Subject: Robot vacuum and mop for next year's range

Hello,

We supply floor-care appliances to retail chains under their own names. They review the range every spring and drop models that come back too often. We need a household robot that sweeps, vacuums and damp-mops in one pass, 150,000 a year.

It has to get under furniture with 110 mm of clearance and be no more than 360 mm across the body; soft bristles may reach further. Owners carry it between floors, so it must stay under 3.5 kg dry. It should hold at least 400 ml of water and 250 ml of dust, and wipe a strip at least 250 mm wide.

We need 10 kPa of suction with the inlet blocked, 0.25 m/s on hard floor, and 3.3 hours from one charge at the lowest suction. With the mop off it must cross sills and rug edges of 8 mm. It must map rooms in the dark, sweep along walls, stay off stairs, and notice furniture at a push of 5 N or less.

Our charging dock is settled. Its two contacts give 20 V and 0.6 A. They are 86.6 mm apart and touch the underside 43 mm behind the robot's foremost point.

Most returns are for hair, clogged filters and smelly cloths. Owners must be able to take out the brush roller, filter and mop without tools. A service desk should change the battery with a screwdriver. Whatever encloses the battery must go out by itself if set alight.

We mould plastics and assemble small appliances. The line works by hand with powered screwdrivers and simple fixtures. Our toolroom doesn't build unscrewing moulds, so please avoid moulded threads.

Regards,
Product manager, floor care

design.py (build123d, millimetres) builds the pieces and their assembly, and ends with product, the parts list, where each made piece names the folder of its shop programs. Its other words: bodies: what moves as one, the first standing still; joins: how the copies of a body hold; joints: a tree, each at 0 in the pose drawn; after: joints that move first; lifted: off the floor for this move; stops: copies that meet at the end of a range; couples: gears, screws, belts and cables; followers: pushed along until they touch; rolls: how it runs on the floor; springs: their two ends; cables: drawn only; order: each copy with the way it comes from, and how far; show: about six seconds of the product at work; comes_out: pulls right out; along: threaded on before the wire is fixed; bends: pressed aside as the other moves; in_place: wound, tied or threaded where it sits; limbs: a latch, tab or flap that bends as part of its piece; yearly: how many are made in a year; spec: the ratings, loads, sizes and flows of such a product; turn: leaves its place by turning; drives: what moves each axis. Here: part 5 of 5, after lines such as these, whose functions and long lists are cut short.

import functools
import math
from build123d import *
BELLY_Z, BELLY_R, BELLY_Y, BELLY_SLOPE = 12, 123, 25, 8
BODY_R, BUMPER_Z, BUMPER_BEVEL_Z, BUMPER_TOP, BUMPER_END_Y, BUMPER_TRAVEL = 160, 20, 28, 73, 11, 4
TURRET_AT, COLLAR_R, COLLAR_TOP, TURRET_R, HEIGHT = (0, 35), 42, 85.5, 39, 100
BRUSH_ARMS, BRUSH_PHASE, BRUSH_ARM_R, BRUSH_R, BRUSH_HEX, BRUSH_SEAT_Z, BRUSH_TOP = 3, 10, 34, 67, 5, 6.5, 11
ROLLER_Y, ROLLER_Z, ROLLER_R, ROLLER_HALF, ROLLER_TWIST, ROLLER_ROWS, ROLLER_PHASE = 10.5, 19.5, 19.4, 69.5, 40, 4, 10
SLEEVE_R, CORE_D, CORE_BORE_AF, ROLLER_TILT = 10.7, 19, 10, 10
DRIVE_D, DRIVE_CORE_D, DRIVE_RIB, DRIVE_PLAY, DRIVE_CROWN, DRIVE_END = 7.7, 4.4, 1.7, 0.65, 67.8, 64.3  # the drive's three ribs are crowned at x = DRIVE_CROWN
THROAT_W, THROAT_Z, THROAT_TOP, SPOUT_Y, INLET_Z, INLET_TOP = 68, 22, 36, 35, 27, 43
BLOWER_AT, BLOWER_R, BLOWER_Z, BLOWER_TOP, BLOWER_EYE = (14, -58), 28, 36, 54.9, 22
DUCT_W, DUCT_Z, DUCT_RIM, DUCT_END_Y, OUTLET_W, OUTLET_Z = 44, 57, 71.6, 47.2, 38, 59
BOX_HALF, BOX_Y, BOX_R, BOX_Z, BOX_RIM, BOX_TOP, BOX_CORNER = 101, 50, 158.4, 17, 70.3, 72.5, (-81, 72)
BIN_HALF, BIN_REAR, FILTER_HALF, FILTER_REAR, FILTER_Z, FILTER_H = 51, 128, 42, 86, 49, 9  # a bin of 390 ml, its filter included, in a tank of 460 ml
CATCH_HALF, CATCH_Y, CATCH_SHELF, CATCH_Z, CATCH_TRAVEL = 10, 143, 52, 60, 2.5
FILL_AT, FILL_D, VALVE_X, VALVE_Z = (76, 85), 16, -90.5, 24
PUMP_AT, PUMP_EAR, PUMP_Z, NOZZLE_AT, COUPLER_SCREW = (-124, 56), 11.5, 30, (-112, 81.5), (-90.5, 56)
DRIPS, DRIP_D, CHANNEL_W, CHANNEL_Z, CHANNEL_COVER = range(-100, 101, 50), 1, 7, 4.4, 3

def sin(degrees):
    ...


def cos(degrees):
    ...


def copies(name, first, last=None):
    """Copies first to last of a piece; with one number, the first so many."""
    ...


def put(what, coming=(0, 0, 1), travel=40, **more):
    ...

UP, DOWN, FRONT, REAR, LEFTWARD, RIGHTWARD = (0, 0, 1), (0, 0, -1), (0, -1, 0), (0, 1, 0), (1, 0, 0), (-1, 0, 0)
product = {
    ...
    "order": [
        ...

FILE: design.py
        {"put": ["@roller with bearing"], "turn": {"at": [DRIVE_CROWN, ROLLER_Y, ROLLER_Z], "axis": FRONT, "angle": ROLLER_TILT}, "path": [[-8 * cos(ROLLER_TILT), 0, -8 * sin(ROLLER_TILT)], [0, 0, -45]]},
        {"group": "guard", "steps": [{"put": ["Roller guard-1"]}, put("Guard lip-1", travel=25), put(copies("Lip screw", 4), DOWN, 15)]}, put("@guard", DOWN, 30),
        {"group": "side brush", "steps": [{"put": ["Brush hub-1"]}, put(copies("Brush tuft", BRUSH_ARMS), travel=10), {"put": ["Brush arms-1"], "in_place": "poured"}]}, put("@side brush", DOWN, 15), put("Brush screw-1", DOWN, 15),
        {"group": "mop", "steps": [{"put": ["Mop plate-1"]}, put(["Channel cover-1", "Magnet-2", *copies("Mop spring", 2)], travel=20), put(copies("Hook-and-loop tape", 3), DOWN, 10), put("Mop cloth-1", DOWN, 10)]}, put("@mop", DOWN, 25),
    ],
    "show": [
        {"move": {"caster swivel": 180}, "seconds": 0.3},
        {"move": {"roll": 350, "side brush": -1440, "roller": 2160, "scanner": 1800, "blower": 3600}, "seconds": 2.3, "steady": True},
        {"move": {"bumper": BUMPER_TRAVEL, "caster swivel": 0, "side brush": -1620, "roller": 2520, "scanner": 2050}, "seconds": 0.4, "steady": True},
        {"move": {"roll": 0, "bumper": 0, "roller float": 4, "side brush": -2880, "roller": 4320, "scanner": 3600, "blower": 7200}, "seconds": 2.3, "steady": True},
        {"move": {"catch": CATCH_TRAVEL, "roller float": 0}, "seconds": 0.3}, {"move": {"box": 70}, "seconds": 0.8},
    ],
    "spec": {"size": [None, None, HEIGHT], "grams": 2900,
             "volts": 14.4, "watts": 13, "run_hours": 3.3,  # on the lowest suction
             "flows": [{"of": "air", "in": [0, SPOUT_Y - 2, THROAT_Z + 7], "out": [0, FILTER_REAR - 10, FILTER_Z - 3], "open": {"flap": 60}, "bore": 8},  # roller to filter
                       {"of": "air", "in": [BLOWER_AT[0], BOX_Y + 10, OUTLET_Z + 5], "out": [*BLOWER_AT, BLOWER_TOP - 1], "bore": 8},  # filter to blower
                       {"of": "water", "bar": 0.1, "in": [VALVE_X, BOX_CORNER[1] + 12, VALVE_Z], "out": [*NOZZLE_AT, BELLY_Z + 3.5], "bore": 1.2},  # tank to nozzle
                       {"of": "water", "bar": 0.1, "in": [*NOZZLE_AT, BELLY_Z], "out": [DRIPS[-1], NOZZLE_AT[1], CHANNEL_Z - 0.5], "bore": 0.8}]},  # nozzle to the last drip hole
}
